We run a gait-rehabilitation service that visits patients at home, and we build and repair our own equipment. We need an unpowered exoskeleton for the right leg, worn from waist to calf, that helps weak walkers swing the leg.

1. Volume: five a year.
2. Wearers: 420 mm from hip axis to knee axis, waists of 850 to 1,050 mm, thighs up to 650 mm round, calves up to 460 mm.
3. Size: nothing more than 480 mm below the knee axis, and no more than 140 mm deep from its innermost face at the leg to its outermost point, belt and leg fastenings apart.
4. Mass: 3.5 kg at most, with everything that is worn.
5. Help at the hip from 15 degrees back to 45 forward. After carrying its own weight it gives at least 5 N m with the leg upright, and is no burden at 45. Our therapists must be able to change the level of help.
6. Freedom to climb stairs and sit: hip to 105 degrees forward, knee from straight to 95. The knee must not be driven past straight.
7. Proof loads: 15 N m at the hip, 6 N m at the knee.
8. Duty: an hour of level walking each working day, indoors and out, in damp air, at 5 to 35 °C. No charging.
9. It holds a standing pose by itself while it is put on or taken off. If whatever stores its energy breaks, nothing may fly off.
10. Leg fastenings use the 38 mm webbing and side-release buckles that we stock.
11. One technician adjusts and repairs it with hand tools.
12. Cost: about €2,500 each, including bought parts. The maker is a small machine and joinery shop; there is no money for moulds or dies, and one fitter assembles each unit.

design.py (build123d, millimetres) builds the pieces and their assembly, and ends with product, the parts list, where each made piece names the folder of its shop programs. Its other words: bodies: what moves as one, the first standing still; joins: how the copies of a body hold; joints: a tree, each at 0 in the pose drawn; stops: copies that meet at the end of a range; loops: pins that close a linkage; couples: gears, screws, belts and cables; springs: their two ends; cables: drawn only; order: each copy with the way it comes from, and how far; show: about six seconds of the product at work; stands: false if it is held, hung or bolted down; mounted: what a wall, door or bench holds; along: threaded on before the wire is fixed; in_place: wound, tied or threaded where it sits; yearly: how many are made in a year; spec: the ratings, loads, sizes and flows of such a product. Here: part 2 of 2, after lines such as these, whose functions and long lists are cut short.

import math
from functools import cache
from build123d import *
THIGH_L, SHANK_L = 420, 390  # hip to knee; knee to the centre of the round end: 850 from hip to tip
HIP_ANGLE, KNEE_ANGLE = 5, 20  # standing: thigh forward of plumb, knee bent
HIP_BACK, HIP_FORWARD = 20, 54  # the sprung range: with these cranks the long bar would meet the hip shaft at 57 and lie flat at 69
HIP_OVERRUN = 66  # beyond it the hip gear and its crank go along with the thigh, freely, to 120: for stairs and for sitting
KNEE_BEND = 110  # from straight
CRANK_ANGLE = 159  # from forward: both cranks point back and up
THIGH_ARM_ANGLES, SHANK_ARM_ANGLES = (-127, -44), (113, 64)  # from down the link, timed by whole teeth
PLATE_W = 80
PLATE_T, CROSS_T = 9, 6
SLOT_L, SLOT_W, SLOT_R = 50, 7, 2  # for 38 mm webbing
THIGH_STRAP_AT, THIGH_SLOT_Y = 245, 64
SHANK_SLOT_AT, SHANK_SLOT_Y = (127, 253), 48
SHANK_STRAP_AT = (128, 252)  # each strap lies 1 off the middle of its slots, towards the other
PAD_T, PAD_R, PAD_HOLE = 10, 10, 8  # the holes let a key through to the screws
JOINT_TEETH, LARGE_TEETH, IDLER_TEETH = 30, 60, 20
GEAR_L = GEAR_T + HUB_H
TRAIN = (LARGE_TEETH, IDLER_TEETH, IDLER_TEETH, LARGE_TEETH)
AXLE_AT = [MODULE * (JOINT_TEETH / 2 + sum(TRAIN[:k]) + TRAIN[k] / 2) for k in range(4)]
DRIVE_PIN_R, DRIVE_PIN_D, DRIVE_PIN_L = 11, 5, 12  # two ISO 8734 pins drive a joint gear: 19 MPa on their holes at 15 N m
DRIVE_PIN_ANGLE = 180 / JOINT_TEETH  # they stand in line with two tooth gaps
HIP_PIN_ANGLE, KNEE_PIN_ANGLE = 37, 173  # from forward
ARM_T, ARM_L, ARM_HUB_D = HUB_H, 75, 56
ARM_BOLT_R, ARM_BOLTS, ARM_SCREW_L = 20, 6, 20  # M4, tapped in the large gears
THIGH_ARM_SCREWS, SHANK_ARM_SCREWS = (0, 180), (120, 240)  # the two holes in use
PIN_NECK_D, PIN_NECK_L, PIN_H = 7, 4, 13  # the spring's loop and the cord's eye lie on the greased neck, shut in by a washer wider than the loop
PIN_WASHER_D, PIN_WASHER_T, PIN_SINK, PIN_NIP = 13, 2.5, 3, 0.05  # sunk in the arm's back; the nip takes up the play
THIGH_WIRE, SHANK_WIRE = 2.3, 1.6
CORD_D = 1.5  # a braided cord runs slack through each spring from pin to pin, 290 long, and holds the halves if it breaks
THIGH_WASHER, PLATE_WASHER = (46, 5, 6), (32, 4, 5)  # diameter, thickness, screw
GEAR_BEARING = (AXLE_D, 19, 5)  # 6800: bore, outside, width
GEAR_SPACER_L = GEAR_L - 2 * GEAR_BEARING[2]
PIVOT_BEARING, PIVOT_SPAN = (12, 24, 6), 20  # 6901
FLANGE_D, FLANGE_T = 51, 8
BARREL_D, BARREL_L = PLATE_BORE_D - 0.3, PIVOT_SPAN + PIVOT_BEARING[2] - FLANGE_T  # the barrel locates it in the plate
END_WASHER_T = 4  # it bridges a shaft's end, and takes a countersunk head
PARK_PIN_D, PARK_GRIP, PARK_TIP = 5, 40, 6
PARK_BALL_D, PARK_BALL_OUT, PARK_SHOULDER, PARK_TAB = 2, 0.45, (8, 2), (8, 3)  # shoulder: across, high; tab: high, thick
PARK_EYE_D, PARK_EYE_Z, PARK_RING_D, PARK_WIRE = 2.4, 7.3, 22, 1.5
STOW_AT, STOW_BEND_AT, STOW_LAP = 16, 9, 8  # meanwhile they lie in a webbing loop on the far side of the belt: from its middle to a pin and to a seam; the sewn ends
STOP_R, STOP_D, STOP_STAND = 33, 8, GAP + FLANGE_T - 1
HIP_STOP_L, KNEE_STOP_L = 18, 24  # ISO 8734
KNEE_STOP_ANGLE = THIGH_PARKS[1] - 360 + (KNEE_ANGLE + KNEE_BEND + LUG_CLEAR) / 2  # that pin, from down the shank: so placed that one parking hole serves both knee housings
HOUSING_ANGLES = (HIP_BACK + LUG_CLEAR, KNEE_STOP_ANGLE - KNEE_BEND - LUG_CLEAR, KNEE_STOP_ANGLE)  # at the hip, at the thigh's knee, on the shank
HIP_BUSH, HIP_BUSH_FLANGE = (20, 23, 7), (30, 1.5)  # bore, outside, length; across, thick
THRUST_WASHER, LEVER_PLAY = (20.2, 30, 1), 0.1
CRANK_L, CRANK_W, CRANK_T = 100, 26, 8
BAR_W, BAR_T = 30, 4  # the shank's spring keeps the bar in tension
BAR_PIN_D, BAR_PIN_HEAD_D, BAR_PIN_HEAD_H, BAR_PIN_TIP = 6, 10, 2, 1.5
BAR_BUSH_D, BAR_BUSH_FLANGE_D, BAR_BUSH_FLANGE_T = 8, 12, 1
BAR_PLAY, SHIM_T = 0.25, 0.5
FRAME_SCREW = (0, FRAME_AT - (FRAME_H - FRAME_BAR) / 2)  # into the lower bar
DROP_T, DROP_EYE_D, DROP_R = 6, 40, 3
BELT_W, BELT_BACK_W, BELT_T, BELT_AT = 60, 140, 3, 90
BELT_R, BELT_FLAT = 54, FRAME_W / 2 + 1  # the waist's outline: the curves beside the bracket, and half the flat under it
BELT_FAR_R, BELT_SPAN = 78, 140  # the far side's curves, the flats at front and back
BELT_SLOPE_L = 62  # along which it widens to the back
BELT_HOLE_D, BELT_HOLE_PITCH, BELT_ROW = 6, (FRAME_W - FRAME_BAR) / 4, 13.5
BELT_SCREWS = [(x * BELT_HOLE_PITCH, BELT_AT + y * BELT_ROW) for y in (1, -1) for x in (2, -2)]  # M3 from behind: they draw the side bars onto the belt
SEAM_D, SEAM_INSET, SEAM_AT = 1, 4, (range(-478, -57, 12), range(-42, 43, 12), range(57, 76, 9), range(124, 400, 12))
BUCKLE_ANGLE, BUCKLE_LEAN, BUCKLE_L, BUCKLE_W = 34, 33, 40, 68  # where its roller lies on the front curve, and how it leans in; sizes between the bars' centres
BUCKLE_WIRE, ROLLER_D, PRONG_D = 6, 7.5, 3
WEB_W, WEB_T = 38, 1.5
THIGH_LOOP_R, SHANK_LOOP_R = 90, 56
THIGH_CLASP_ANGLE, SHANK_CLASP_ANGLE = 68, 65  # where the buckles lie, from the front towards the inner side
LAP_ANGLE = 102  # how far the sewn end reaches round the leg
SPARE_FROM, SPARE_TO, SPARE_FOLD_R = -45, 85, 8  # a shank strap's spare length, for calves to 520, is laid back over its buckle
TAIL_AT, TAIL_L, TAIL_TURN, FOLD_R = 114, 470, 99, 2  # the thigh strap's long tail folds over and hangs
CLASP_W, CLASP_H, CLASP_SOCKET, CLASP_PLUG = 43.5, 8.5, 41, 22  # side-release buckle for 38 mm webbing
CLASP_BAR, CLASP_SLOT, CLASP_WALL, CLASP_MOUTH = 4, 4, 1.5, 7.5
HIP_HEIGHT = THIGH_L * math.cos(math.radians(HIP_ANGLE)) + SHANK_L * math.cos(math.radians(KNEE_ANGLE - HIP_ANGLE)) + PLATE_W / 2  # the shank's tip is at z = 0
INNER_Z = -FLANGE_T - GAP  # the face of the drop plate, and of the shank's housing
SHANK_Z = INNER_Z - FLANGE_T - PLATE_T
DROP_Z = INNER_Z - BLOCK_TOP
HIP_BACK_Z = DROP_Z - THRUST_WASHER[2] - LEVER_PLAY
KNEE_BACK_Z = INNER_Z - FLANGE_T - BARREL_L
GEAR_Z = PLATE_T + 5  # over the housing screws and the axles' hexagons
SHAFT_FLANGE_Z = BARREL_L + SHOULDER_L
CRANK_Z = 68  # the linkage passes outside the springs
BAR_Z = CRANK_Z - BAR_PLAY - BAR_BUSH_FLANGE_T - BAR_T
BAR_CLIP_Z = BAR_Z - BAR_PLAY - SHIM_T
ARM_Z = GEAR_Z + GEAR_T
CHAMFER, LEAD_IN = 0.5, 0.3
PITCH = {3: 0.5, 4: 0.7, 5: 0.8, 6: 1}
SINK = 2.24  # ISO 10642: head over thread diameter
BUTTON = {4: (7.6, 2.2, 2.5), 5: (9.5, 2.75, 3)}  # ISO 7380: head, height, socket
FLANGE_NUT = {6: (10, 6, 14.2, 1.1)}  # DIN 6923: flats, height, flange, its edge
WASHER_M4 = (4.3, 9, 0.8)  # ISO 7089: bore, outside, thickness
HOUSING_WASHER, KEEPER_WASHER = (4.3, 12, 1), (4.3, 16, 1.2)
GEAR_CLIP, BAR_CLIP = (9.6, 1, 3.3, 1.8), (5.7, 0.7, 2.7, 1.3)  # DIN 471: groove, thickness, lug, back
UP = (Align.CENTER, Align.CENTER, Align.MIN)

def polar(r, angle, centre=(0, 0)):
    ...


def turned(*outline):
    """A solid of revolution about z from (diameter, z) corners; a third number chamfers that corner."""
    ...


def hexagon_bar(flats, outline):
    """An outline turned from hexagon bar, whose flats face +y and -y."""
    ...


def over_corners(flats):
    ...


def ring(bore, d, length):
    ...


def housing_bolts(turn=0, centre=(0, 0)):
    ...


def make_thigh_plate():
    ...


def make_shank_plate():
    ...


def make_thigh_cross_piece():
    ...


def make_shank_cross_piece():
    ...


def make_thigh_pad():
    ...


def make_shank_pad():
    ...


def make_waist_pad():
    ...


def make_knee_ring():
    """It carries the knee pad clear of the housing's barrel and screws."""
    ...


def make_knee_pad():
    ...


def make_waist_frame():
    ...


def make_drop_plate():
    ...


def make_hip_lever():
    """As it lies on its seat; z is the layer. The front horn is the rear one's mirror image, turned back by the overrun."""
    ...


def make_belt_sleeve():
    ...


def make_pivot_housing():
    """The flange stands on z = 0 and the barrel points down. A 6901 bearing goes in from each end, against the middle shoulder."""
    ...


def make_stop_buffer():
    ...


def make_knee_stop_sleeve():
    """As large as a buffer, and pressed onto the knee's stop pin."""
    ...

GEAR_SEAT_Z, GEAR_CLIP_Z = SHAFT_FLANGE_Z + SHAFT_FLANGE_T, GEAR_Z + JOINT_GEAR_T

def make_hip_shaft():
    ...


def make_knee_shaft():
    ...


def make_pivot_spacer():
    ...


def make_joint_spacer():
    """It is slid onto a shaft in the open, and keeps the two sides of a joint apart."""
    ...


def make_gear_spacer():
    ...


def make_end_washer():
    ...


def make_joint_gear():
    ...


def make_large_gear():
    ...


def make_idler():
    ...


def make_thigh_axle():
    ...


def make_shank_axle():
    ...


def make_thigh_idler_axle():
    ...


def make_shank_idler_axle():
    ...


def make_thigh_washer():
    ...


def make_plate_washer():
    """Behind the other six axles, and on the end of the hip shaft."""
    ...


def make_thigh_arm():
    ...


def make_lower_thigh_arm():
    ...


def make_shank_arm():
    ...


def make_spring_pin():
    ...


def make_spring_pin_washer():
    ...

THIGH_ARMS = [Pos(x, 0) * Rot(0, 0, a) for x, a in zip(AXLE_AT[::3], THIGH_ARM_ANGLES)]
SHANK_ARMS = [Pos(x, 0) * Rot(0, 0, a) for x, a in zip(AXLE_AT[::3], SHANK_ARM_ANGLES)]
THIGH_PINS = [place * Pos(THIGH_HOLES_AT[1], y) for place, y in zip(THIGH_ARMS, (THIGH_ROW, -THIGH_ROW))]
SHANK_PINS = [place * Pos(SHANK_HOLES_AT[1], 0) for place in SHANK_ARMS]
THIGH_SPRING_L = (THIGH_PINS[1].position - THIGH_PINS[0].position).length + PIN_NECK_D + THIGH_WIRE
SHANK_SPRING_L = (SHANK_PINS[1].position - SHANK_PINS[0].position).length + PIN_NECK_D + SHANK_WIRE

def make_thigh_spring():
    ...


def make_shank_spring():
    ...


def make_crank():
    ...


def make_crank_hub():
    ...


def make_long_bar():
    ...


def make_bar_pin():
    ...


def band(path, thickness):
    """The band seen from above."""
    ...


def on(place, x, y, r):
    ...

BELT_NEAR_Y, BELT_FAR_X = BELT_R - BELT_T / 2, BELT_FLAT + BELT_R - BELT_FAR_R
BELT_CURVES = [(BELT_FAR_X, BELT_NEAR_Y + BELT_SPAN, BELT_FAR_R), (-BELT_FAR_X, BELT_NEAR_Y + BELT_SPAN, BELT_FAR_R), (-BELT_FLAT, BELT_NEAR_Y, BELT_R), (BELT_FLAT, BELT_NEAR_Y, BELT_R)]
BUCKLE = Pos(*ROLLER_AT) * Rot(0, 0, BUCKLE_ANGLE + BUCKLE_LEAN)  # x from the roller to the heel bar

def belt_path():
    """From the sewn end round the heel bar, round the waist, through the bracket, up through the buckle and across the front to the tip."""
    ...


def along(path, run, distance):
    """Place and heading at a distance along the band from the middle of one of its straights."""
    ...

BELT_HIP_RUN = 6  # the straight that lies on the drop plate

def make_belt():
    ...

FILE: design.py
def make_belt_buckle():
    with BuildPart() as buckle:
        with BuildLine(Plane.XZ) as rim:
            FilletPolyline((0, -BUCKLE_W / 2), (BUCKLE_L, -BUCKLE_W / 2), (BUCKLE_L, BUCKLE_W / 2), (0, BUCKLE_W / 2), radius=BUCKLE_WIRE * 0.6, close=True)
        with BuildSketch(Plane(origin=rim.wire() @ 0, z_dir=rim.wire() % 0)):
            Circle(BUCKLE_WIRE / 2)
        sweep(path=rim.wire())
        Cylinder(ROLLER_D / 2, BELT_W + 1)
        tip = Vector(-2, -(ROLLER_D + PRONG_D) / 2 - 0.3)
        for z in (BELT_ROW, -BELT_ROW):
            with Locations((BUCKLE_L, 0, z)):
                Cylinder(BUCKLE_WIRE / 2 + 2, PRONG_D + 1)
            with BuildSketch(Plane(origin=(BUCKLE_L, 0, z), z_dir=tip - (BUCKLE_L, 0))):
                Circle(PRONG_D / 2)
            extrude(amount=(tip - (BUCKLE_L, 0)).length)
    return buckle.part


def loop_centre(radius):
    return (0, radius + CROSS_T + PAD_T - 4)


def clasp_place(radius, angle):
    """A side-release buckle on the leg: x from its socket to its plug, y away from the leg."""
    return Pos(*polar(radius, angle, loop_centre(radius))) * Rot(0, 0, angle - 90) * Pos((CLASP_SOCKET - CLASP_PLUG) / 2, 0)


def strap_path(radius, slot_y, angle):
    """From the sewn end round the socket's bar, round the leg, over the link plate, and through the plug's ladder."""
    leg, clasp, tight, over = loop_centre(radius), clasp_place(radius, angle), 1.5 * WEB_T, radius + WEB_T + 0.1
    edge, slot = PLATE_W / 2, slot_y - SLOT_W / 2
    ladder = CLASP_PLUG - CLASP_BAR - CLASP_SLOT - CLASP_BAR / 2
    return [(*polar(2 * WEB_T, angle + LAP_ANGLE + 90, polar(over, angle + LAP_ANGLE, leg)), 0), (*leg, -over),
            on(clasp, CLASP_BAR / 2 - CLASP_SOCKET, CLASP_H / 2, -3.9), (*leg, radius),
            (0.5 - slot, 1.4, tight), (-edge, WEB_T - PLATE_T, tight), (edge, WEB_T - PLATE_T, tight), (slot - 0.5, 1.4, tight), (*leg, radius),
            on(clasp, ladder - 0.8, 1.2, -tight), on(clasp, ladder, 6.8, -3.05), on(clasp, ladder + 5.4, 3.2, tight)]


STRAP_PLATE_RUN = 5  # the straight that lies on the link plate


def shank_strap_path():
    leg, over = loop_centre(SHANK_LOOP_R), SHANK_LOOP_R + WEB_T + 0.1
    back, last = over + 2 * SPARE_FOLD_R, SHANK_CLASP_ANGLE + SPARE_TO
    fold = polar(over + SPARE_FOLD_R + 1, SHANK_CLASP_ANGLE + SPARE_FROM, leg)
    return strap_path(SHANK_LOOP_R, SHANK_SLOT_Y, SHANK_CLASP_ANGLE) + [(*fold, SPARE_FOLD_R), (*leg, back), (*polar(2 * WEB_T, last + 90, polar(back, last, leg)), 0)]


def thigh_strap_path():
    """As far as the fold of the long tail."""
    x, y, r = on(clasp_place(THIGH_LOOP_R, THIGH_CLASP_ANGLE), CLASP_PLUG + 4, 20.8, 20)
    return strap_path(THIGH_LOOP_R, THIGH_SLOT_Y, THIGH_CLASP_ANGLE) + [(x, y, r), (TAIL_AT, y - r, 0)]


def make_shank_strap():
    with BuildPart() as strap:
        extrude(band(shank_strap_path(), WEB_T), WEB_W / 2, both=True)
    return strap.part


def make_thigh_strap():
    *path, (_, y, _) = thigh_strap_path()
    slant, mid = math.radians(TAIL_TURN / 2), FOLD_R + WEB_T / 2
    crease = Vector(math.cos(slant), 0, -math.sin(slant))
    hang = Vector(math.cos(2 * slant), 0, -math.sin(2 * slant))
    fold = Plane(origin=(TAIL_AT, y - mid, 0), x_dir=(0, 1, 0), z_dir=crease)
    creep = math.pi * mid / math.tan(slant)  # how far the webbing moves along the crease in the half turn
    with BuildPart() as tail:
        with BuildSketch(Plane(origin=fold.origin + crease * creep - (0, mid, 0), x_dir=hang, z_dir=(0, 1, 0))):
            lead = WEB_W / 2 / math.tan(slant)
            Polygon((lead, -WEB_W / 2), (TAIL_L, -WEB_W / 2), (TAIL_L, WEB_W / 2), (-lead, WEB_W / 2), align=None)
        extrude(amount=WEB_T / 2, both=True)
    with BuildPart() as strap:
        extrude(band([*path, (TAIL_AT + WEB_W, y, 0)], WEB_T), WEB_W / 2, both=True)
        with Locations(fold):
            Box(WEB_W / 4, 2 * WEB_W, 3 * WEB_W, align=(Align.CENTER, Align.MIN, Align.CENTER), mode=Mode.SUBTRACT)
        with BuildSketch(Plane(origin=(TAIL_AT, y, 0), x_dir=crease, z_dir=fold.y_dir)):
            Rectangle(WEB_W / math.sin(slant), WEB_T)
        sweep(path=fold * Edge.make_helix(2 * creep, creep, mid), is_frenet=True)
        add(tail.part)
    return strap.part


STOW_Y = WEB_T + PARK_PIN_D / 2  # from the belt to a stowed pin's axis


def pin_loop_path():
    """Its middle lies on the belt; each end goes round a parking pin and is sewn down on the middle."""
    lap, tight, wrap = 1.5 * WEB_T + 0.1, 1.5 * WEB_T, (PARK_PIN_D + WEB_T) / 2
    half = [(STOW_AT, STOW_Y, wrap), (STOW_BEND_AT, lap + tight, -tight), (STOW_BEND_AT - STOW_LAP, lap, 0)]
    return [(-x, y, r) for x, y, r in reversed(half)] + half


def make_pin_loop():
    with BuildPart() as loop:
        extrude(band(pin_loop_path(), WEB_T), WEB_W / 2, both=True)
    return loop.part


# ======== Bought parts
CLASP_POCKET = CLASP_SOCKET - 1.6 * CLASP_BAR - CLASP_SLOT


def make_clasp_socket():
    window = CLASP_POCKET - CLASP_MOUTH
    with BuildPart() as socket:
        with BuildSketch():
            with Locations((-CLASP_SOCKET / 2, 0)):
                RectangleRounded(CLASP_SOCKET, CLASP_W, 0.1 * CLASP_W)
            with Locations(*[(-CLASP_MOUTH - 0.45 * window, side * CLASP_W * 0.62) for side in (-1, 1)]):
                Ellipse(0.42 * window, 0.27 * CLASP_W, mode=Mode.SUBTRACT)  # bays where fingers reach the prongs
        extrude(amount=CLASP_H)
        with BuildSketch(Plane.XZ):
            Polygon((0, 0), (0, CLASP_H), (-CLASP_POCKET * 0.7, CLASP_H), (-CLASP_SOCKET, 0.72 * CLASP_H), (-CLASP_SOCKET, 0.28 * CLASP_H), (-CLASP_POCKET * 0.7, 0), align=None)
        extrude(amount=CLASP_W, both=True, mode=Mode.INTERSECT)
        with Locations((-CLASP_POCKET / 2, 0, CLASP_H / 2)):
            Box(CLASP_POCKET, 0.84 * CLASP_W, CLASP_H - 2 * CLASP_WALL, mode=Mode.SUBTRACT)
        with Locations((-CLASP_MOUTH - 0.43 * window, 0, CLASP_H / 2)):
            Box(0.86 * window, CLASP_W + 1, CLASP_H - 2 * CLASP_WALL, mode=Mode.SUBTRACT)
        with Locations((-CLASP_SOCKET + CLASP_BAR + CLASP_SLOT / 2, 0)):
            Box(CLASP_SLOT, WEB_W + 1, 3 * CLASP_H, mode=Mode.SUBTRACT)
    return socket.part


def make_clasp_plug():
    tip, outer, thick, catch = CLASP_POCKET - 1, 0.42 * CLASP_W - 0.2, 0.09 * CLASP_W, -CLASP_MOUTH - 0.2
    with BuildPart() as plug:
        with BuildSketch(Plane.XY.offset(CLASP_WALL + 0.2)):
            for side in (-1, 1):  # prongs, each with a shoulder behind the socket's mouth
                with BuildLine():
                    Polyline((1, side * (outer - thick)), (1, side * outer), (catch, side * outer), (catch, side * CLASP_W / 2))
                    Spline((catch, side * CLASP_W / 2), (-0.5 * (CLASP_MOUTH + tip), side * 0.47 * CLASP_W), (-tip, side * 0.24 * CLASP_W))
                    Polyline((-tip, side * 0.24 * CLASP_W), (-tip, side * 0.17 * CLASP_W), (-0.5 * (CLASP_MOUTH + tip), side * (outer - thick)), (1, side * (outer - thick)))
                make_face()
            with Locations((1 - tip * 0.42, 0)):
                Rectangle(tip * 0.84, 0.12 * CLASP_W)
        extrude(amount=CLASP_H - 2 * CLASP_WALL - 0.4)
        with BuildSketch(Plane.XZ):
            Polygon((0.1, 0), (0.1, CLASP_H), (0.2 * CLASP_PLUG, CLASP_H), (CLASP_PLUG, 0.7 * CLASP_H), (CLASP_PLUG, 0.3 * CLASP_H), (0.2 * CLASP_PLUG, 0), align=None)
        extrude(amount=CLASP_W / 2, both=True)
        fillet(plug.edges().group_by(Axis.X)[-1].filter_by(Axis.Z), 0.1 * CLASP_W)
        with Locations(*[(CLASP_PLUG - CLASP_BAR - CLASP_SLOT / 2 - k * (CLASP_BAR + CLASP_SLOT), 0) for k in (0, 1)]):
            Box(CLASP_SLOT, WEB_W + 1, 3 * CLASP_H, mode=Mode.SUBTRACT)
    return plug.part


@cache
def button_screw(d, length):
    head, height, key = BUTTON[d]
    with BuildPart() as screw:
        with BuildSketch(Plane.XZ):
            with BuildLine():
                Polyline((0.65 * key, height), (0, height), (0, -length), (0.4 * d, -length), (d / 2, 0.1 * d - length), (d / 2, 0), (head / 2, 0), (head / 2, 0.15 * height))
                RadiusArc((head / 2, 0.15 * height), (0.65 * key, height), -0.55 * head)
            make_face()
        revolve(axis=Axis.Z)
        with BuildSketch(Plane.XY.offset(height)):
            RegularPolygon(key / 2, 6, major_radius=False)
        extrude(amount=-0.6 * height, mode=Mode.SUBTRACT)
    return screw.part


@cache
def sunk_screw(d, length):
    with BuildPart() as screw:
        add(turned((0, 0), (SINK * d, 0), (d, (d - SINK * d) / 2), (d, -length, 0.1 * d), (0, -length)))
        with BuildSketch():
            RegularPolygon((d + 1) / 4, 6, major_radius=False)
        extrude(amount=-0.4 * d, mode=Mode.SUBTRACT)
    return screw.part


@cache
def flange_nut(d):
    flats, height, flange, edge = FLANGE_NUT[d]
    with BuildPart() as nut:
        add(hexagon_bar(flats, [(d, 0), (over_corners(flats), 0), (over_corners(flats), height, 0.08 * flats), (d, height)]))
        add(turned((d, 0), (flange, 0), (flange, edge), (0.98 * flats, 2 * edge), (d, 2 * edge)))
    return nut.part


def dowel(d, length):
    """ISO 8734: the end with the long lead goes in first, and lies on z = 0."""
    return turned((0, 0), (0.89 * d, 0), (d, 0.2 * d), (d, length, 0.04 * d), (0, length))


def inner_ring(bore, d, wide):
    return ring(bore, bore + 0.32 * (d - bore), wide)


def outer_ring(bore, d, wide):
    """With the balls and both shields."""
    inside, lip = bore + 0.32 * (d - bore) + 0.2, d - 0.3 * (d - bore)
    return turned((lip, 0), (d, 0), (d, wide), (lip, wide), (lip, wide - 0.3), (inside, wide - 0.3), (inside, 0.3), (lip, 0.3))


def make_bar_bush():
    low = -BAR_T
    return turned((BAR_PIN_D, low), (BAR_BUSH_D, low, 0.3), (BAR_BUSH_D, 0), (BAR_BUSH_FLANGE_D, 0), (BAR_BUSH_FLANGE_D, BAR_BUSH_FLANGE_T), (BAR_PIN_D, BAR_BUSH_FLANGE_T, 0.3))


def make_hip_bush():
    (bore, d, length), (flange_d, flange_t) = HIP_BUSH, HIP_BUSH_FLANGE
    low = flange_t - length
    return turned((bore, low), (d, low, CHAMFER), (d, 0), (flange_d, 0), (flange_d, flange_t), (bore, flange_t, CHAMFER))


def make_parking_pin():
    """The shoulder's underside lies on z = 0."""
    (shoulder_d, shoulder_h), (tab_h, tab_t), tip = PARK_SHOULDER, PARK_TAB, -PARK_GRIP - PARK_TIP
    with BuildPart() as pin:
        add(turned((0, shoulder_h + tab_h), (PARK_PIN_D, shoulder_h + tab_h, CHAMFER), (PARK_PIN_D, shoulder_h), (shoulder_d, shoulder_h, LEAD_IN), (shoulder_d, 0),
                   (PARK_PIN_D, 0), (PARK_PIN_D, tip, 0.15 * PARK_PIN_D), (0, tip)))
        with Locations(*[(side * (tab_t + PARK_PIN_D) / 2, 0, shoulder_h) for side in (1, -1)]):
            Box(PARK_PIN_D, PARK_PIN_D, tab_h, align=UP, mode=Mode.SUBTRACT)
        with Locations(Pos(0, 0, PARK_EYE_Z) * Rot(0, 90, 0)):
            Hole(PARK_EYE_D / 2, tab_t)
        with Locations(((PARK_PIN_D - PARK_BALL_D) / 2 + PARK_BALL_OUT, 0, -PARK_GRIP - PARK_BALL_D / 2)):
            Sphere(PARK_BALL_D / 2)
    return pin.part


def make_parking_ring():
    radius = (PARK_RING_D - PARK_WIRE) / 2
    with BuildPart() as pull:
        with Locations(Pos(0, 0, PARK_EYE_Z + radius) * Rot(90, 0, 0)):
            Torus(radius, PARK_WIRE / 2)
    return pull.part


def circlip(groove, thickness, lug, back):
    inner, gap = groove / 2, groove / 4
    across = gap / 2 + 0.45 * lug
    with BuildPart() as clip:
        with BuildSketch():
            with Locations((0, 0.2 * back)):
                Circle(inner + 0.8 * back)  # off centre: the ring thins towards its lugs
            with Locations((0, -0.6 * inner)):
                Rectangle(gap + 1.8 * lug, inner + lug, align=(Align.CENTER, Align.MAX))
            Circle(inner + lug, mode=Mode.INTERSECT)
            Circle(inner, mode=Mode.SUBTRACT)
            Rectangle(gap, inner + 2 * lug, align=(Align.CENTER, Align.MAX), mode=Mode.SUBTRACT)
            with Locations(*[(x, -math.sqrt((inner + 0.55 * lug) ** 2 - across**2)) for x in (across, -across)]):
                Circle(0.22 * lug, mode=Mode.SUBTRACT)  # for the pliers
        extrude(amount=thickness)
    return clip.part


# ======== Places
def at(place, z, x=0, y=0):
    return place * Pos(x, y, z)


def under(place, z, x=0, y=0):
    """Turned over: it faces the wearer."""
    return place * Pos(x, y, z) * Rot(180, 0, 0)


def idlers(link, arm_angle):
    """Both idlers, turned so that their teeth mesh with the first large gear and with each other."""
    first = 180 + (180 - arm_angle * LARGE_TEETH) / IDLER_TEETH
    return [link * Pos(x, 0) * Rot(0, 0, a) for x, a in zip(AXLE_AT[1:3], (first, 180 + 180 / IDLER_TEETH - first))]


def hooked(link, pins, wire):
    """A spring's place: its z runs from the first hook to the second, and the hooks lie flat."""
    a, b = ((link * at(pin, PIN_Z + PIN_H - PIN_NECK_L / 2)).position for pin in pins)
    way = (b - a).normalized()
    return Plane(origin=a - way * (PIN_NECK_D + wire) / 2, x_dir=way.cross(Vector(0, 1, 0)), z_dir=way).location


def round_leg(link, x, z):
    return link * Plane(origin=(x, 0, z), x_dir=(0, 1, 0), z_dir=(-1, 0, 0)).location


PIN_Z = ARM_Z + ARM_T
WAIST = Location((0, 0, HIP_HEIGHT), (90, 0, 0))
THIGH = WAIST * Rot(0, 0, HIP_ANGLE - 90)
KNEE = THIGH * Pos(THIGH_L, 0)
SHANK = KNEE * Rot(0, 0, -KNEE_ANGLE)
LEVELS = [WAIST, KNEE * Rot(0, 0, 90 - HIP_ANGLE)]  # hip and knee, with the attitude of the pelvis
CRANKS = [level * Rot(0, 0, CRANK_ANGLE) for level in LEVELS]
BAR_PINS = [crank * Pos(CRANK_L, 0) for crank in CRANKS]
JOINT_GEARS = [level * Rot(0, 0, a) for level, a in zip(LEVELS, (HIP_PIN_ANGLE, KNEE_PIN_ANGLE))]
HOUSINGS = [under(THIGH * Rot(0, 0, HOUSING_ANGLES[0]), 0), under(KNEE * Rot(0, 0, HOUSING_ANGLES[1]), 0), at(SHANK * Rot(0, 0, HOUSING_ANGLES[2]), SHANK_Z + PLATE_T)]
HOUSING_SCREWS = [under(p, -PLATE_T, *bolt) for p in HOUSINGS for bolt in housing_bolts()]
AXLES = [link * Pos(x, 0) for link in (THIGH, SHANK) for x in AXLE_AT]
FLAT_TO_STRAP = Rot(0, 0, 90)  # how an axle's hexagon is set
ARMS = [THIGH * p for p in THIGH_ARMS] + [SHANK * p for p in SHANK_ARMS]
IDLERS = idlers(THIGH, THIGH_ARM_ANGLES[0]) + idlers(SHANK, SHANK_ARM_ANGLES[0])
PINS = [THIGH * p for p in THIGH_PINS] + [SHANK * p for p in SHANK_PINS]
ARM_SCREWS = [p * Pos(*polar(ARM_BOLT_R, a)) for p, used in zip(ARMS, [THIGH_ARM_SCREWS] * 2 + [SHANK_ARM_SCREWS] * 2) for a in used]
AXLE_BACKS = [under(p, z) for p, z in zip(AXLES, [0] * 4 + [SHANK_Z] * 4)]
AXLE_FRONTS = [at(p, GEAR_Z + GEAR_L) for p in AXLES]
SHAFT_BACKS = [under(CRANKS[0], HIP_BACK_Z), under(CRANKS[1], KNEE_BACK_Z)]
THIGH_BACKS, OTHER_BACKS = AXLE_BACKS[:4:3], AXLE_BACKS[1:3] + AXLE_BACKS[4:]  # of the thigh's large gears, and of the other six
PIN_BACKS = [under(p, ARM_Z + PIN_SINK) for p in PINS]
STOPS = [at(p, INNER_Z, *polar(STOP_R, a)) for p, a in ((WAIST, -90), (SHANK, KNEE_STOP_ANGLE))]
PIVOT_BEARINGS = [at(p, z) for p in HOUSINGS for z in (-BARREL_L, FLANGE_T - PIVOT_BEARING[2])]
GEAR_BEARINGS = [at(p, GEAR_Z + z) for p in ARMS + IDLERS for z in (0, GEAR_BEARING[2] + GEAR_SPACER_L)]
SPRINGS = [hooked(THIGH, THIGH_PINS, THIGH_WIRE), hooked(SHANK, SHANK_PINS, SHANK_WIRE)]
BELT = Pos(0, -DROP_Z - DROP_T, HIP_HEIGHT + BELT_AT)
PIN_LOOP = BELT * Pos(WEB_W / 2 - BELT_FAR_X, BELT_CURVES[0][1] + BELT_FAR_R + BELT_T / 2) * Rot(0, -90, 0)  # its z points backward
STOWED = [at(PIN_LOOP, PARK_GRIP - WEB_W / 2, x, STOW_Y) * Rot(0, 0, turn) for x, turn in ((STOW_AT, 0), (-STOW_AT, 180))]
STRAPS = [round_leg(THIGH, THIGH_STRAP_AT, 0)] + [round_leg(SHANK, x, SHANK_Z) for x in SHANK_STRAP_AT]
CLASPS = [p * clasp_place(*loop) * Rot(-90, 0, 0) for p, loop in zip(STRAPS, [(THIGH_LOOP_R, THIGH_CLASP_ANGLE)] + [(SHANK_LOOP_R, SHANK_CLASP_ANGLE)] * 2)]

if __name__ == "__main__":
    def copies(piece, places):
        return [place * piece for place in places]

    assembly = Compound(children=[
        at(WAIST, DROP_Z) * make_drop_plate(),  # Drop plate-1
        at(WAIST, DROP_Z + DROP_T) * make_hip_bush(),  # Hip bush-1
        under(WAIST, DROP_Z) * ring(*THRUST_WASHER),  # Thrust washer-1
        WAIST * make_hip_lever(),  # Hip lever-1
        at(WAIST, DROP_Z + DROP_T) * make_waist_frame(),  # Waist frame-1
        under(WAIST, DROP_Z, *FRAME_SCREW) * sunk_screw(3, 12),  # Frame screw-1
        BELT * make_belt(),  # Belt-1
        BELT * BUCKLE * make_belt_buckle(),  # Belt buckle-1
        PIN_LOOP * make_pin_loop(),  # Pin loop-1
        *copies(make_parking_pin(), STOWED),  # Parking pin
        *copies(make_parking_ring(), STOWED),  # Parking ring
        *copies(make_belt_sleeve(), [at(WAIST, DROP_Z + DROP_T, x, y) for x, y in BELT_SCREWS]),  # Belt sleeve
        *copies(sunk_screw(3, 14), [under(WAIST, DROP_Z, x, y) for x, y in BELT_SCREWS]),  # Belt screw
        at(WAIST, DROP_Z - PAD_T) * make_waist_pad(),  # Waist pad-1
        THIGH * make_thigh_plate(),  # Thigh plate-1
        at(THIGH, -CROSS_T) * make_thigh_cross_piece(),  # Thigh cross piece-1
        at(THIGH, -CROSS_T - PAD_T) * make_thigh_pad(),  # Thigh pad-1
        at(SHANK, SHANK_Z) * make_shank_plate(),  # Shank plate-1
        at(SHANK, SHANK_Z - CROSS_T) * make_shank_cross_piece(),  # Shank cross piece-1
        at(SHANK, SHANK_Z - CROSS_T - PAD_T) * make_shank_pad(),  # Shank pad-1
        at(SHANK, SHANK_Z - PAD_T) * make_knee_ring(),  # Knee ring-1
        at(SHANK, SHANK_Z - 2 * PAD_T) * make_knee_pad(),  # Knee pad-1
        STRAPS[0] * make_thigh_strap(),  # Thigh strap-1
        *copies(make_shank_strap(), STRAPS[1:]),  # Shank strap
        *copies(make_clasp_socket(), CLASPS),  # Buckle socket
        *copies(make_clasp_plug(), CLASPS),  # Buckle plug
        *copies(make_pivot_housing(), HOUSINGS),  # Pivot housing
        *copies(ring(*HOUSING_WASHER), HOUSING_SCREWS),  # Housing washer
        *copies(button_screw(4, 16), [at(p, HOUSING_WASHER[2]) for p in HOUSING_SCREWS]),  # Housing screw
        *copies(outer_ring(*PIVOT_BEARING), PIVOT_BEARINGS),  # Pivot bearing outer
        *copies(inner_ring(*PIVOT_BEARING), PIVOT_BEARINGS),  # Pivot bearing inner
        *copies(make_pivot_spacer(), [at(p, PIVOT_BEARING[2] - BARREL_L) for p in HOUSINGS]),  # Pivot spacer
        *copies(make_joint_spacer(), [at(p, INNER_Z) for p in CRANKS]),  # Joint spacer
        at(STOPS[0], STOP_STAND - HIP_STOP_L) * dowel(STOP_D, HIP_STOP_L),  # Hip stop pin-1
        at(STOPS[1], STOP_STAND - KNEE_STOP_L) * dowel(STOP_D, KNEE_STOP_L),  # Stop pin-1
        STOPS[0] * make_stop_buffer(),  # Stop buffer-1
        STOPS[1] * make_knee_stop_sleeve(),  # Knee stop sleeve-1
        CRANKS[0] * make_hip_shaft(),  # Hip shaft-1
        CRANKS[1] * make_knee_shaft(),  # Knee shaft-1
        SHAFT_BACKS[1] * make_end_washer(),  # End washer-1
        *copies(sunk_screw(5, 16), [at(p, t) for p, t in zip(SHAFT_BACKS, (PLATE_WASHER[1], END_WASHER_T))]),  # End screw
        *copies(dowel(DRIVE_PIN_D, DRIVE_PIN_L), [at(p, SHAFT_FLANGE_Z, x) for p in JOINT_GEARS for x in (DRIVE_PIN_R, -DRIVE_PIN_R)]),  # Drive pin
        *copies(make_joint_gear(), [at(p, GEAR_Z) * Rot(0, 0, -DRIVE_PIN_ANGLE) for p in JOINT_GEARS]),  # Joint gear
        *copies(circlip(*GEAR_CLIP), [at(p, GEAR_CLIP_Z) for p in JOINT_GEARS]),  # Gear circlip
        *copies(make_thigh_axle(), [at(p, PLATE_T) * FLAT_TO_STRAP for p in AXLES[:4:3]]),  # Thigh axle
        *copies(make_thigh_idler_axle(), [at(p, PLATE_T) * FLAT_TO_STRAP for p in AXLES[1:3]]),  # Thigh idler axle
        *copies(make_shank_axle(), [at(p, SHANK_Z + PLATE_T) * FLAT_TO_STRAP for p in AXLES[4::3]]),  # Shank axle
        *copies(make_shank_idler_axle(), [at(p, SHANK_Z + PLATE_T) * FLAT_TO_STRAP for p in AXLES[5:7]]),  # Shank idler axle
        *copies(make_thigh_washer(), THIGH_BACKS),  # Thigh washer
        *copies(sunk_screw(6, 16), [at(p, THIGH_WASHER[1]) for p in THIGH_BACKS]),  # Thigh axle screw
        *copies(make_plate_washer(), OTHER_BACKS + SHAFT_BACKS[:1]),  # Plate washer
        *copies(sunk_screw(5, 16), [at(p, PLATE_WASHER[1]) for p in OTHER_BACKS]),  # Short axle screw
        *copies(make_large_gear(), [at(p, GEAR_Z) for p in ARMS]),  # Large gear
        *copies(outer_ring(*GEAR_BEARING), GEAR_BEARINGS),  # Gear bearing outer
        *copies(inner_ring(*GEAR_BEARING), GEAR_BEARINGS),  # Gear bearing inner
        *copies(make_gear_spacer(), [at(p, GEAR_Z + GEAR_BEARING[2]) for p in ARMS + IDLERS]),  # Gear spacer
        *copies(make_idler(), [at(p, GEAR_Z) for p in IDLERS]),  # Idler
        *copies(flange_nut(6), AXLE_FRONTS),  # Axle nut
        at(ARMS[0], ARM_Z) * make_thigh_arm(),  # Thigh arm-1
        at(ARMS[1], ARM_Z) * make_lower_thigh_arm(),  # Lower thigh arm-1
        *copies(make_shank_arm(), [at(p, ARM_Z) for p in ARMS[2:]]),  # Shank arm
        *copies(ring(*WASHER_M4), [at(p, ARM_Z + ARM_T) for p in ARM_SCREWS]),  # Arm washer
        *copies(button_screw(4, ARM_SCREW_L), [at(p, ARM_Z + ARM_T + WASHER_M4[2]) for p in ARM_SCREWS]),  # Arm screw
        *copies(make_spring_pin_washer(), PIN_BACKS),  # Spring pin washer
        *copies(sunk_screw(4, 10), [at(p, PIN_WASHER_T) for p in PIN_BACKS]),  # Anchor screw
        *copies(make_spring_pin(), [at(p, PIN_Z) for p in PINS]),  # Spring pin
        *copies(ring(*KEEPER_WASHER), [at(p, PIN_Z + PIN_H) for p in PINS]),  # Keeper washer
        *copies(button_screw(4, 8), [at(p, PIN_Z + PIN_H + KEEPER_WASHER[2]) for p in PINS]),  # Spring pin screw
        SPRINGS[0] * make_thigh_spring(),  # Thigh spring-1
        SPRINGS[1] * make_shank_spring(),  # Shank spring-1
        *copies(make_crank_hub(), [at(p, CRANK_Z) for p in CRANKS]),  # Crank hub
        *copies(make_crank(), [at(p, CRANK_Z) for p in CRANKS]),  # Crank
        at(CRANKS[0], CRANK_Z + CRANK_T) * button_screw(5, 12),  # Hip crank screw-1
        at(CRANKS[1], CRANK_Z + CRANK_T) * button_screw(5, 12),  # Knee crank screw-1
        *copies(make_bar_pin(), [at(p, CRANK_Z + CRANK_T) for p in BAR_PINS]),  # Bar pin

        at(BAR_PINS[0], BAR_Z) * Rot(0, 0, HIP_ANGLE - 90 - CRANK_ANGLE) * make_long_bar(),  # Long bar-1
        *copies(make_bar_bush(), [at(p, BAR_Z + BAR_T) for p in BAR_PINS]),  # Bar bush
        *copies(ring(BAR_PIN_D, 2 * BAR_PIN_D, SHIM_T), [at(p, BAR_CLIP_Z) for p in BAR_PINS]),  # Bar shim
        *copies(circlip(*BAR_CLIP), [under(p, BAR_CLIP_Z) for p in BAR_PINS]),  # Bar circlip
    ])

# ======== The product
OUT, IN, BACK, AXIS = [0, -1, 0], [0, 1, 0], [-1, 0, 0], [0, -1, 0]
WOOD, WHITE, STEEL, BLACK = "#c2a068 plywood", "#f1f1ee plastic", "zinc steel", "blackened steel"


def some(name, *numbers):
    return [f"{name}-{n}" for n in numbers]


def span(name, first, last):
    return some(name, *range(first, last + 1))


def point(place):
    return [round(v, 3) for v in place.position]


def made(name, material, finish, **more):
    return {name: {"folder": name.lower().replace(" ", "_"), "material": material, "finish": finish, **more}}


def bought(name, sold_as, finish=STEEL, **more):
    return {name: {"bought": sold_as, "finish": finish, **more}}


def hinge(name, base, moves, place, **more):
    return {"name": name, "type": "hinge", "on": base, "moves": moves, "at": point(place), "axis": AXIS, **more}


def pose(hip, knee, seconds, overrun=0):
    return {"move": {"hip overrun": overrun, "hip": hip, "knee": knee}, "seconds": seconds}


def put(copies, way, travel):
    return {"put": copies, "from": way, "travel": travel}


def bearings(kind, numbers):
    return some(kind + " bearing outer", *numbers) + some(kind + " bearing inner", *numbers)


def outer_rings(k):
    """Gears 1 to 4 are the large ones, 5 to 8 the idlers."""
    return some("Gear bearing outer", 2 * k - 1, 2 * k)


def large_gear_body(k):
    """Gear k with its arm, spring pin and outer rings."""
    return [f"Large gear-{k}", ARM_NAMES[k - 1], *[f"{name}-{k}" for name in PIN_NAMES], *outer_rings(k), *[f"Arm {part}-{n}" for part in ("washer", "screw") for n in (2 * k - 1, 2 * k)]]


def link_body(k):
    """What the axles of link k carry without turning."""
    axles, gears = range(4 * k - 3, 4 * k + 1), (2 * k - 1, 2 * k, 2 * k + 3, 2 * k + 4)
    return [*AXLE_NAMES[k], *AXLE_WASHERS[k], *AXLE_SCREWS[k], *some("Axle nut", *axles), *some("Gear spacer", *gears), *some("Gear bearing inner", *[2 * g - n for g in gears for n in (1, 0)])]


def shaft_body(k):
    """What shaft k carries."""
    return [f"{name}-{k}" for name in ("Joint spacer", "End screw", "Joint gear", "Gear circlip", "Crank hub", "Crank", "Bar pin", "Bar shim", "Bar circlip")] + some("Drive pin", 2 * k - 1, 2 * k)


def train(link, first):
    """The meshes of a link, from its joint gear down."""
    bodies = [f"{link} {name}" for name in TRAIN_NAMES]
    gears = [f"Joint gear-{(first + 1) // 2}", f"Large gear-{first}", f"Idler-{first}", f"Idler-{first + 1}", f"Large gear-{first + 1}"]
    teeth = (JOINT_TEETH, *TRAIN)
    drives = ["hip" if link == "thigh" else "knee gear", *bodies]
    return [{"follows": bodies[k], "drive": drives[k], "ratio": (1 if drives[k] == "hip" else -1) * teeth[k] / teeth[k + 1], "between": [gears[k + 1], gears[k]]} for k in range(4)]


def seam(side, distances):
    """The thread along one edge of the belt, on its outer face."""
    path, back, through = belt_path(), -BELT_FLAT - math.pi / 2 * BELT_R - BELT_SPAN / 2, []
    for distance in distances:
        taper = min(max((abs(distance - back) - BELT_SPAN / 2) / BELT_SLOPE_L, 0), 1)
        half = (BELT_BACK_W - taper * (BELT_BACK_W - BELT_W)) / 2
        spot, heading = along(path, BELT_HIP_RUN, distance)
        through.append(["waist", point(BELT * Pos(*polar((BELT_T + SEAM_D) / 2, heading - 90, spot), side * (half - SEAM_INSET))), [*polar(1, heading), 0]])
    return {"d": SEAM_D, "finish": "#b8954e fabric", "through": through}


def cord(link, place, length, wire):
    """Along a spring's axis, from neck to neck."""
    inset, way = PIN_NECK_D + wire / 2, [round(v, 3) for v in Plane(place).z_dir]
    return {"d": CORD_D, "finish": "grey fabric", "through": [[f"{link} {end} gear", point(at(place, z)), way] for end, z in (("upper", inset), ("lower", length - inset))]}


def spring_ends(place, length):
    return point(place), point(place * Pos(0, 0, length))


def bearing_steps(kind, k, back, front):
    """One bearing from the back, then the spacer and the other bearing from the front."""
    return [put(bearings(kind, [2 * k - 1]), back, 10), put([f"{kind} spacer-{k}"], front, 15), put(bearings(kind, [2 * k]), front, 10)]


def housing_steps(k, back, front, *more):
    return {"group": f"housing {k}", "steps": [{"put": [f"Pivot housing-{k}"]}, *bearing_steps("Pivot", k, back, front), *more]}


def large_gear_steps(k):
    pair = (2 * k - 1, 2 * k)
    return {"group": f"gear {k}", "steps": [
        {"put": [f"Large gear-{k}"]}, *bearing_steps("Gear", k, IN, OUT),
        {"group": f"arm {k}", "steps": [{"put": [ARM_NAMES[k - 1]]}, put([f"Spring pin-{k}"], OUT, 10), put([f"Spring pin washer-{k}"], IN, 10), put([f"Anchor screw-{k}"], IN, 15)]},
        put([f"@arm {k}"], OUT, 10), put(some("Arm washer", *pair), OUT, 10), put(some("Arm screw", *pair), OUT, 25)]}


def axle_steps(k):
    return [put(AXLE_NAMES[k], OUT, 15), put(AXLE_WASHERS[k], IN, 10), put(AXLE_SCREWS[k], IN, 20)]


def strap_steps(k, strap):
    return [{"put": [strap], "in_place": "threaded"}, {"put": [f"Buckle socket-{k}", f"Buckle plug-{k}"], "along": strap}]


ARM_NAMES = ["Thigh arm-1", "Lower thigh arm-1", *some("Shank arm", 1, 2)]
AXLE_NAMES = {k: some(f"{link} axle", 1, 2) + some(f"{link} idler axle", 1, 2) for k, link in ((1, "Thigh"), (2, "Shank"))}
AXLE_WASHERS = {1: some("Thigh washer", 1, 2) + some("Plate washer", 1, 2), 2: span("Plate washer", 3, 6)}
AXLE_SCREWS = {1: some("Thigh axle screw", 1, 2) + some("Short axle screw", 1, 2), 2: span("Short axle screw", 3, 6)}
PIN_NAMES = ("Anchor screw", "Spring pin washer", "Spring pin", "Keeper washer", "Spring pin screw")
STRAP_NAMES = ["Thigh strap-1", *some("Shank strap", 1, 2)]
TRAIN_NAMES = ("upper gear", "upper idler", "lower idler", "lower gear")
HOUSING_NAMES = span("Pivot housing", 1, 3)
HIP_RANGE = [-HIP_BACK - HIP_ANGLE, HIP_FORWARD - HIP_ANGLE]
KNEE_RANGE = [KNEE_ANGLE - KNEE_BEND, KNEE_ANGLE]
THIGH_ENDS, SHANK_ENDS = spring_ends(SPRINGS[0], THIGH_SPRING_L), spring_ends(SPRINGS[1], SHANK_SPRING_L)
CLASP = "side-release buckle 38 mm, acetal, black"
DETENT_PIN = f"detent pin {PARK_PIN_D} x {PARK_GRIP} with ring, stainless, 12 kN double shear"

product = {
    "name": "Passive lower-limb exoskeleton",
    "yearly": 5,
    "pieces": {
        **made("Drop plate", "aluminium 6061-T6", "aluminium"),
        **made("Hip lever", "aluminium 7075-T6", "aluminium"),
        **made("Waist frame", "acetal (POM)", "#b4b8bc plastic"),
        **made("Belt", "leather", "#2b2b2d leather"),
        **made("Pin loop", "fabric", "black fabric"),
        **made("Belt sleeve", "aluminium 7075-T6", "aluminium"),
        **made("Waist pad", "foam", "black foam"),
        **made("Thigh plate", "plywood", WOOD),
        **made("Thigh cross piece", "plywood", WOOD),
        **made("Thigh pad", "foam", "black foam"),
        **made("Shank plate", "plywood", WOOD),
        **made("Shank cross piece", "plywood", WOOD),
        **made("Shank pad", "foam", "black foam"),
        **made("Knee ring", "foam", "black foam"),
        **made("Knee pad", "foam", "black foam"),
        **made("Thigh strap", "fabric", "black fabric"),
        **made("Shank strap", "fabric", "black fabric"),
        **made("Pivot housing", "aluminium 6061-T6", "aluminium"),
        **made("Pivot spacer", "aluminium 7075-T6", "aluminium"),
        **made("Joint spacer", "aluminium 7075-T6", "aluminium"),
        **made("Stop buffer", "TPU", "black rubber"),
        **made("Knee stop sleeve", "aluminium 7075-T6", "aluminium"),
        **made("End washer", "aluminium 7075-T6", "aluminium"),
        **made("Hip shaft", "aluminium 7075-T6", "aluminium"),
        **made("Knee shaft", "aluminium 7075-T6", "aluminium"),
        **made("Joint gear", "acetal (POM)", WHITE),
        **made("Thigh axle", "aluminium 7075-T6", "aluminium"),
        **made("Shank axle", "aluminium 7075-T6", "aluminium"),
        **made("Thigh idler axle", "aluminium 7075-T6", "aluminium"),
        **made("Shank idler axle", "aluminium 7075-T6", "aluminium"),
        **made("Thigh washer", "aluminium 7075-T6", "aluminium"),
        **made("Plate washer", "aluminium 7075-T6", "aluminium"),
        **made("Large gear", "acetal (POM)", "#dedcda plastic"),
        **made("Gear spacer", "aluminium 7075-T6", "aluminium"),
        **made("Idler", "acetal (POM)", WHITE),
        **made("Thigh arm", "acetal (POM)", WHITE),
        **made("Lower thigh arm", "acetal (POM)", WHITE),
        **made("Shank arm", "acetal (POM)", WHITE),
        **made("Spring pin", "stainless steel 303", "stainless steel"),
        **made("Spring pin washer", "aluminium 7075-T6", "aluminium"),
        **made("Thigh spring", "spring steel", "#6b6258 steel"),
        **made("Shank spring", "spring steel", "#6b6258 steel"),
        **made("Crank hub", "aluminium 7075-T6", "aluminium"),
        **made("Crank", "acetal (POM)", WHITE),
        **made("Bar pin", "stainless steel 303", "stainless steel"),
        **made("Long bar", "acetal (POM)", WHITE),
        **bought("Belt buckle", "double-prong roller buckle for a 60 mm belt", "nickel", material="steel", grams=48),
        **bought("Buckle socket", CLASP, "black plastic", material="pom", grams=6.4),
        **bought("Buckle plug", CLASP, "black plastic", material="pom", grams=5.6),
        **bought("Pivot bearing outer", "BEARING 6901", "steel"),
        **bought("Pivot bearing inner", "BEARING 6901", "steel"),
        **bought("Gear bearing outer", "BEARING 6800", "steel"),
        **bought("Gear bearing inner", "BEARING 6800", "steel"),
        **bought("Bar bush", "flanged plain bush 6 x 8 x 5, flange 12, plastic", "white plastic", material="filled pa6 with solid lubricant", grams=0.25),
        **bought("Hip bush", "flanged plain bush 20 x 23 x 7, flange 30, plastic", "white plastic", material="filled pa6 with solid lubricant", grams=1.6),
        **bought("Thrust washer", "plastic thrust washer 20.2 x 30 x 1, nylon", "white plastic", material="pa6", grams=0.44),
        **bought("Parking pin", DETENT_PIN, "stainless steel", material="stainless steel 304", grams=8.5),
        **bought("Parking ring", DETENT_PIN, "stainless steel", material="stainless steel 304", grams=0.89),
        **bought("Bar shim", "shim ring 6 x 12 x 0.5, steel, DIN 988", "steel", material="steel strip, cold rolled", grams=0.33),
        **bought("Bar circlip", "shaft circlip DIN 471 6 x 0.7, groove 5.7 x 0.8", "steel", material="spring steel", grams=0.15),
        **bought("Gear circlip", "shaft circlip DIN 471 10 x 1, groove 9.6 x 1.1", "steel", material="spring steel", grams=0.43),
        **bought("Housing washer", "large or penny washer ISO7093 M4, 12 x 1, zinc steel", material="mild steel", grams=0.77),
        **bought("Keeper washer", "large or penny washer M4, 16 x 1.2, zinc steel", material="mild steel", grams=1.76),
        **bought("Hip stop pin", f"hardened dowel pin {STOP_D} m6 x {HIP_STOP_L}, steel, ISO 8734", "ground steel", material="hardened steel, 60 HRC", grams=7.1),
        **bought("Stop pin", f"hardened dowel pin {STOP_D} m6 x {KNEE_STOP_L}, steel, ISO 8734", "ground steel", material="hardened steel, 60 HRC", grams=9.47),
        **bought("Drive pin", f"hardened dowel pin {DRIVE_PIN_D} m6 x {DRIVE_PIN_L}, steel, ISO 8734", BLACK, material="hardened steel, 60 HRC", grams=1.85),
        # screws and nuts on metal threads go on with medium threadlocker
        **bought("Frame screw", "ISO10642 M3x12"),
        **bought("Belt screw", "ISO10642 M3x14"),
        **bought("Housing screw", "ISO7380 M4x16"),
        **bought("End screw", "ISO10642 M5x16"),
        **bought("Thigh axle screw", "ISO10642 M6x16"),
        **bought("Short axle screw", "ISO10642 M5x16"),
        **bought("Axle nut", "flange nut M6, smooth, class 8, zinc plated, DIN 6923", material="steel, class 8", grams=3.8,
                 threads=[{"male": False, "d": 6, "pitch": PITCH[6], "from": [0, 0, 0], "to": [0, 0, FLANGE_NUT[6][1]]}]),
        **bought("Arm screw", f"ISO7380 M4x{ARM_SCREW_L}"),
        **bought("Arm washer", "ISO7089 M4"),
        **bought("Anchor screw", "ISO10642 M4x10"),
        **bought("Spring pin screw", "ISO7380 M4x8"),
        **bought("Hip crank screw", "ISO7380 M5x12"),
        **bought("Knee crank screw", "ISO7380 M5x12", BLACK),
    },
    "bodies": {
        "waist": ["Drop plate-1", "Waist frame-1", "Belt-1"],
        "hip gear": ["Hip shaft-1", "Hip lever-1", "Hip stop pin-1", "Stop buffer-1", "Plate washer-7", "Hip crank screw-1", *some("Pivot bearing inner", 1, 2), "Pivot spacer-1", *shaft_body(1)],
        "thigh": ["Thigh plate-1", "Thigh spring-1", "Thigh cross piece-1", "Thigh pad-1", "Thigh strap-1", "Buckle socket-1", "Buckle plug-1", *HOUSING_NAMES[:2], *span("Housing washer", 1, 8), *span("Housing screw", 1, 8),
                  *span("Pivot bearing outer", 1, 4), *link_body(1)],
        "shank": ["Shank plate-1", "Shank spring-1", "Shank cross piece-1", "Shank pad-1", "Knee ring-1", "Knee pad-1", *STRAP_NAMES[1:], *some("Buckle socket", 2, 3), *some("Buckle plug", 2, 3), HOUSING_NAMES[2], *span("Housing washer", 9, 12), *span("Housing screw", 9, 12),
                  *some("Pivot bearing outer", 5, 6), "Stop pin-1", "Knee stop sleeve-1", *link_body(2)],
        "knee gear": ["Knee shaft-1", "End washer-1", "Knee crank screw-1", *span("Pivot bearing inner", 3, 6), *some("Pivot spacer", 2, 3), *shaft_body(2)],
        "long bar": ["Long bar-1", *some("Bar bush", 1, 2)],
        "thigh upper gear": large_gear_body(1),
        "thigh upper idler": ["Idler-1", *outer_rings(5)],
        "thigh lower idler": ["Idler-2", *outer_rings(6)],
        "thigh lower gear": large_gear_body(2),
        "shank upper gear": large_gear_body(3),
        "shank upper idler": ["Idler-3", *outer_rings(7)],
        "shank lower idler": ["Idler-4", *outer_rings(8)],
        "shank lower gear": large_gear_body(4),
    },
    "joins": [
        ["Thigh cross piece-1", "Thigh plate-1", "glue"], ["Shank cross piece-1", "Shank plate-1", "glue"],
        ["Waist pad-1", "Drop plate-1", "glue"], ["Thigh pad-1", "Thigh cross piece-1", "glue"], ["Shank pad-1", "Shank cross piece-1", "glue"],
        ["Knee ring-1", "Shank plate-1", "glue"], ["Knee pad-1", "Knee ring-1", "glue"],
        ["Belt buckle-1", "Belt-1", "sew"],  # the belt's end is wrapped round the heel bar and stitched back on itself
        *[[f"Buckle socket-{k}", strap, "sew"] for k, strap in enumerate(STRAP_NAMES, 1)],
        *[[strap, plate, "tie"] for strap, plate in zip(STRAP_NAMES, ["Thigh plate-1"] + ["Shank plate-1"] * 2)],  # each is threaded through the slots and pulled tight over its link, without a knot
        ["Pin loop-1", "Belt-1", "sew"], *[[pin, "Pin loop-1", "snap"] for pin in some("Parking pin", 1, 2)],  # the ball springs out behind the webbing
        ["Hip stop pin-1", "Hip lever-1", "press"], ["Stop pin-1", HOUSING_NAMES[2], "press"],
        ["Stop buffer-1", "Hip stop pin-1", "press"], ["Knee stop sleeve-1", "Stop pin-1", "press"],
        *[[f"Pivot bearing outer-{k + 1}", HOUSING_NAMES[k // 2], "press"] for k in range(6)],
        *[[outer, gear, "press"] for k, gear in enumerate(span("Large gear", 1, 4) + span("Idler", 1, 4), 1) for outer in outer_rings(k)],
        *[[f"Drive pin-{k + 1}", ("Hip shaft-1", "Knee shaft-1")[k // 2], "press"] for k in range(4)],
        *[[f"Bar pin-{k}", f"Crank-{k}", "press"] for k in (1, 2)],
        ["Hip bush-1", "Drop plate-1", "press"], *[[f"Bar bush-{k}", "Long bar-1", "press"] for k in (1, 2)],  # sold oversize for an H7 hole, drawn at their nominal size
        ["Gear circlip-1", "Hip shaft-1", "snap"], ["Gear circlip-2", "Knee shaft-1", "snap"],
        *[[f"Bar circlip-{k}", f"Bar pin-{k}", "snap"] for k in (1, 2)],
    ],
    "joints": [  # no motor: the load is the wearer's leg, which moves hip and knee and holds them against the springs
        hinge("hip overrun", "waist", "hip gear", at(WAIST, DROP_Z), range=[0, HIP_OVERRUN], after={"hip": HIP_RANGE[1]}, holds_by="load"),
        hinge("hip", "hip gear", "thigh", WAIST, range=HIP_RANGE, holds_by="load"),
        hinge("knee", "thigh", "shank", KNEE, range=KNEE_RANGE, after={"hip overrun": 0}, holds_by="load"),  # with the hip lever on its seat
        hinge("knee gear", "shank", "knee gear", KNEE),
        hinge("long bar", "hip gear", "long bar", at(BAR_PINS[0], BAR_Z)),
        *[hinge(f"{link} {name}", link, f"{link} {name}", at(AXLES[4 * j + k], GEAR_Z)) for j, link in enumerate(("thigh", "shank")) for k, name in enumerate(TRAIN_NAMES)],
    ],
    "loops": [{"between": ["long bar", "knee gear"], "at": point(at(BAR_PINS[1], BAR_Z)), "axis": AXIS}],
    "couples": train("thigh", 1) + train("shank", 3),
    "stops": [
        *[{"joint": joint, "at": end, "between": [bumper, f"Pivot housing-{k}"]}
          for k, joint, ends, bumper in ((1, "hip", HIP_RANGE, "Stop buffer-1"), (2, "knee", KNEE_RANGE, "Knee stop sleeve-1")) for end in ends],
        *[{"joint": "hip overrun", "at": end, "between": ["Hip lever-1", "Drop plate-1"]} for end in (0, HIP_OVERRUN)],
    ],
    "springs": [
        {"copy": "Thigh spring-1", "from": ["thigh upper gear", THIGH_ENDS[0]], "to": ["thigh lower gear", THIGH_ENDS[1]]},
        {"copy": "Shank spring-1", "from": ["shank upper gear", SHANK_ENDS[0]], "to": ["shank lower gear", SHANK_ENDS[1]]},
    ],
    "cables": [  # nothing is electric
        *[seam(side, run) for run in SEAM_AT for side in (1, -1)],
        cord("thigh", SPRINGS[0], THIGH_SPRING_L, THIGH_WIRE), cord("shank", SPRINGS[1], SHANK_SPRING_L, SHANK_WIRE),
    ],
    "order": [
        housing_steps(1, OUT, IN), housing_steps(2, OUT, IN), housing_steps(3, IN, OUT, put(["Stop pin-1"], OUT, 25), put(["Knee stop sleeve-1"], OUT, 15)),
        *[large_gear_steps(k) for k in range(1, 5)],
        *[{"group": f"idler {k}", "steps": [{"put": [f"Idler-{k}"]}, *bearing_steps("Gear", k + 4, IN, OUT)]} for k in range(1, 5)],
        *[{"group": f"shaft {k}", "steps": [{"put": [name]}, put(some("Drive pin", 2 * k - 1, 2 * k), OUT, 60)]} for k, name in ((1, "Hip shaft-1"), (2, "Knee shaft-1"))],
        {"group": "thigh", "steps": [
            {"put": ["Thigh plate-1"]}, put(["@housing 1"], IN, 25), put(["@housing 2"], IN, 25), put(span("Housing washer", 1, 8), OUT, 10), put(span("Housing screw", 1, 8), OUT, 20),
            put(["Thigh cross piece-1"], IN, 10), *axle_steps(1), put(["Thigh pad-1"], IN, 10),
            put(["@shaft 1"], OUT, 60), put(["Joint spacer-1"], IN, 20)]},
        {"group": "shank", "steps": [
            {"put": ["Shank plate-1"]}, put(["@housing 3"], OUT, 25), put(span("Housing washer", 9, 12), IN, 10), put(span("Housing screw", 9, 12), IN, 20),
            put(["Shank cross piece-1"], IN, 10), *axle_steps(2), put(["Shank pad-1"], IN, 10)]},
        {"group": "linkage", "steps": [
            {"put": some("Crank", 1, 2)}, put(some("Crank hub", 1, 2), IN, 10), put(some("Bar pin", 1, 2), OUT, 20),
            {"group": "bar", "steps": [{"put": ["Long bar-1"]}, put(some("Bar bush", 1, 2), OUT, 10)]},
            put(["@bar"], IN, 15), put(some("Bar shim", 1, 2), IN, 10), put(some("Bar circlip", 1, 2), IN, 10)]},
        {"group": "lever", "steps": [{"put": ["Hip lever-1"]}, put(["Hip stop pin-1"], OUT, 20), put(["Stop buffer-1"], OUT, 15)]},
        {"put": ["Drop plate-1"]}, put(["Hip bush-1"], OUT, 20), put(["@lever"], OUT, 25),
        {"put": ["Belt-1"], "in_place": "wound"}, put(span("Belt sleeve", 1, 4), OUT, 10), put(["Waist frame-1"], OUT, 10), put(["Frame screw-1"] + span("Belt screw", 1, 4), IN, 20),
        put(["@thigh"], OUT, 25), put(["Thrust washer-1"], IN, 10), put(["Plate washer-7"], IN, 10), put(["End screw-1"], IN, 20),
        put(["@shaft 2"], OUT, 60), put(["Joint spacer-2"], IN, 30), put(["@shank"], IN, 80), put(["End washer-1"], IN, 10), put(["End screw-2"], IN, 20),
        put(["Knee ring-1"], IN, 15), put(["Knee pad-1"], IN, 10),
        put(["Waist pad-1"], IN, 10), {"put": ["Belt buckle-1"], "along": "Belt-1"},  # it is sewn in before the belt is laid on
        put(["Pin loop-1"], IN, 10),  # so is this
        *[step for k, strap in enumerate(STRAP_NAMES, 1) for step in strap_steps(k, strap)],  # so is each strap's socket
        put(some("Joint gear", 1, 2), OUT, 60), put(some("Gear circlip", 1, 2), OUT, 50),
        *[put([f"@gear {k}"], OUT, 30) for k in range(1, 5)],
        *[put([f"@idler {k}"], OUT, 30) for k in range(1, 5)],
        put(span("Axle nut", 1, 8), OUT, 15),
        put(["@linkage"], OUT, 20), put(["Hip crank screw-1", "Knee crank screw-1"], OUT, 15),  # nothing is under load until here
        # The springs go on last and come off first, with their cords, each where it is shortest: the thigh's on the forward stop, with a spring puller (100 N),
        # the shank's by hand with thigh back and knee folded (13 N). The links are then swung to the standing pose, and parked.
        put(["Thigh spring-1", "Shank spring-1"], OUT, 20), put(span("Keeper washer", 1, 4), OUT, 10), put(span("Spring pin screw", 1, 4), OUT, 15),
        *[put([f"Parking pin-{k}", f"Parking ring-{k}"], BACK, 50) for k in (1, 2)],
    ],
    "show": [
        pose(-20, 12, 0.7), pose(8, -40, 0.6), pose(24, 16, 0.6), pose(0, 0, 0.5),
        pose(16, -68, 0.9),
        pose(HIP_RANGE[1], -70, 0.7), pose(HIP_RANGE[1], -70, 0.7, overrun=90 - HIP_FORWARD), pose(HIP_RANGE[1], -70, 0.7),
        pose(0, 0, 1),
    ],
    "stands": False,
    "mounted": ["Belt-1"],  # worn: the wearer's waist holds it, not a wall or bench
    "spec": {
        "grams": 2900,
        "loads": [{"joint": "hip", "newton_metres": 15}, {"joint": "knee", "newton_metres": 6}],  # proof loads of gears, shafts and linkage; the springs give up to 11.1 and 1.7
    },
}
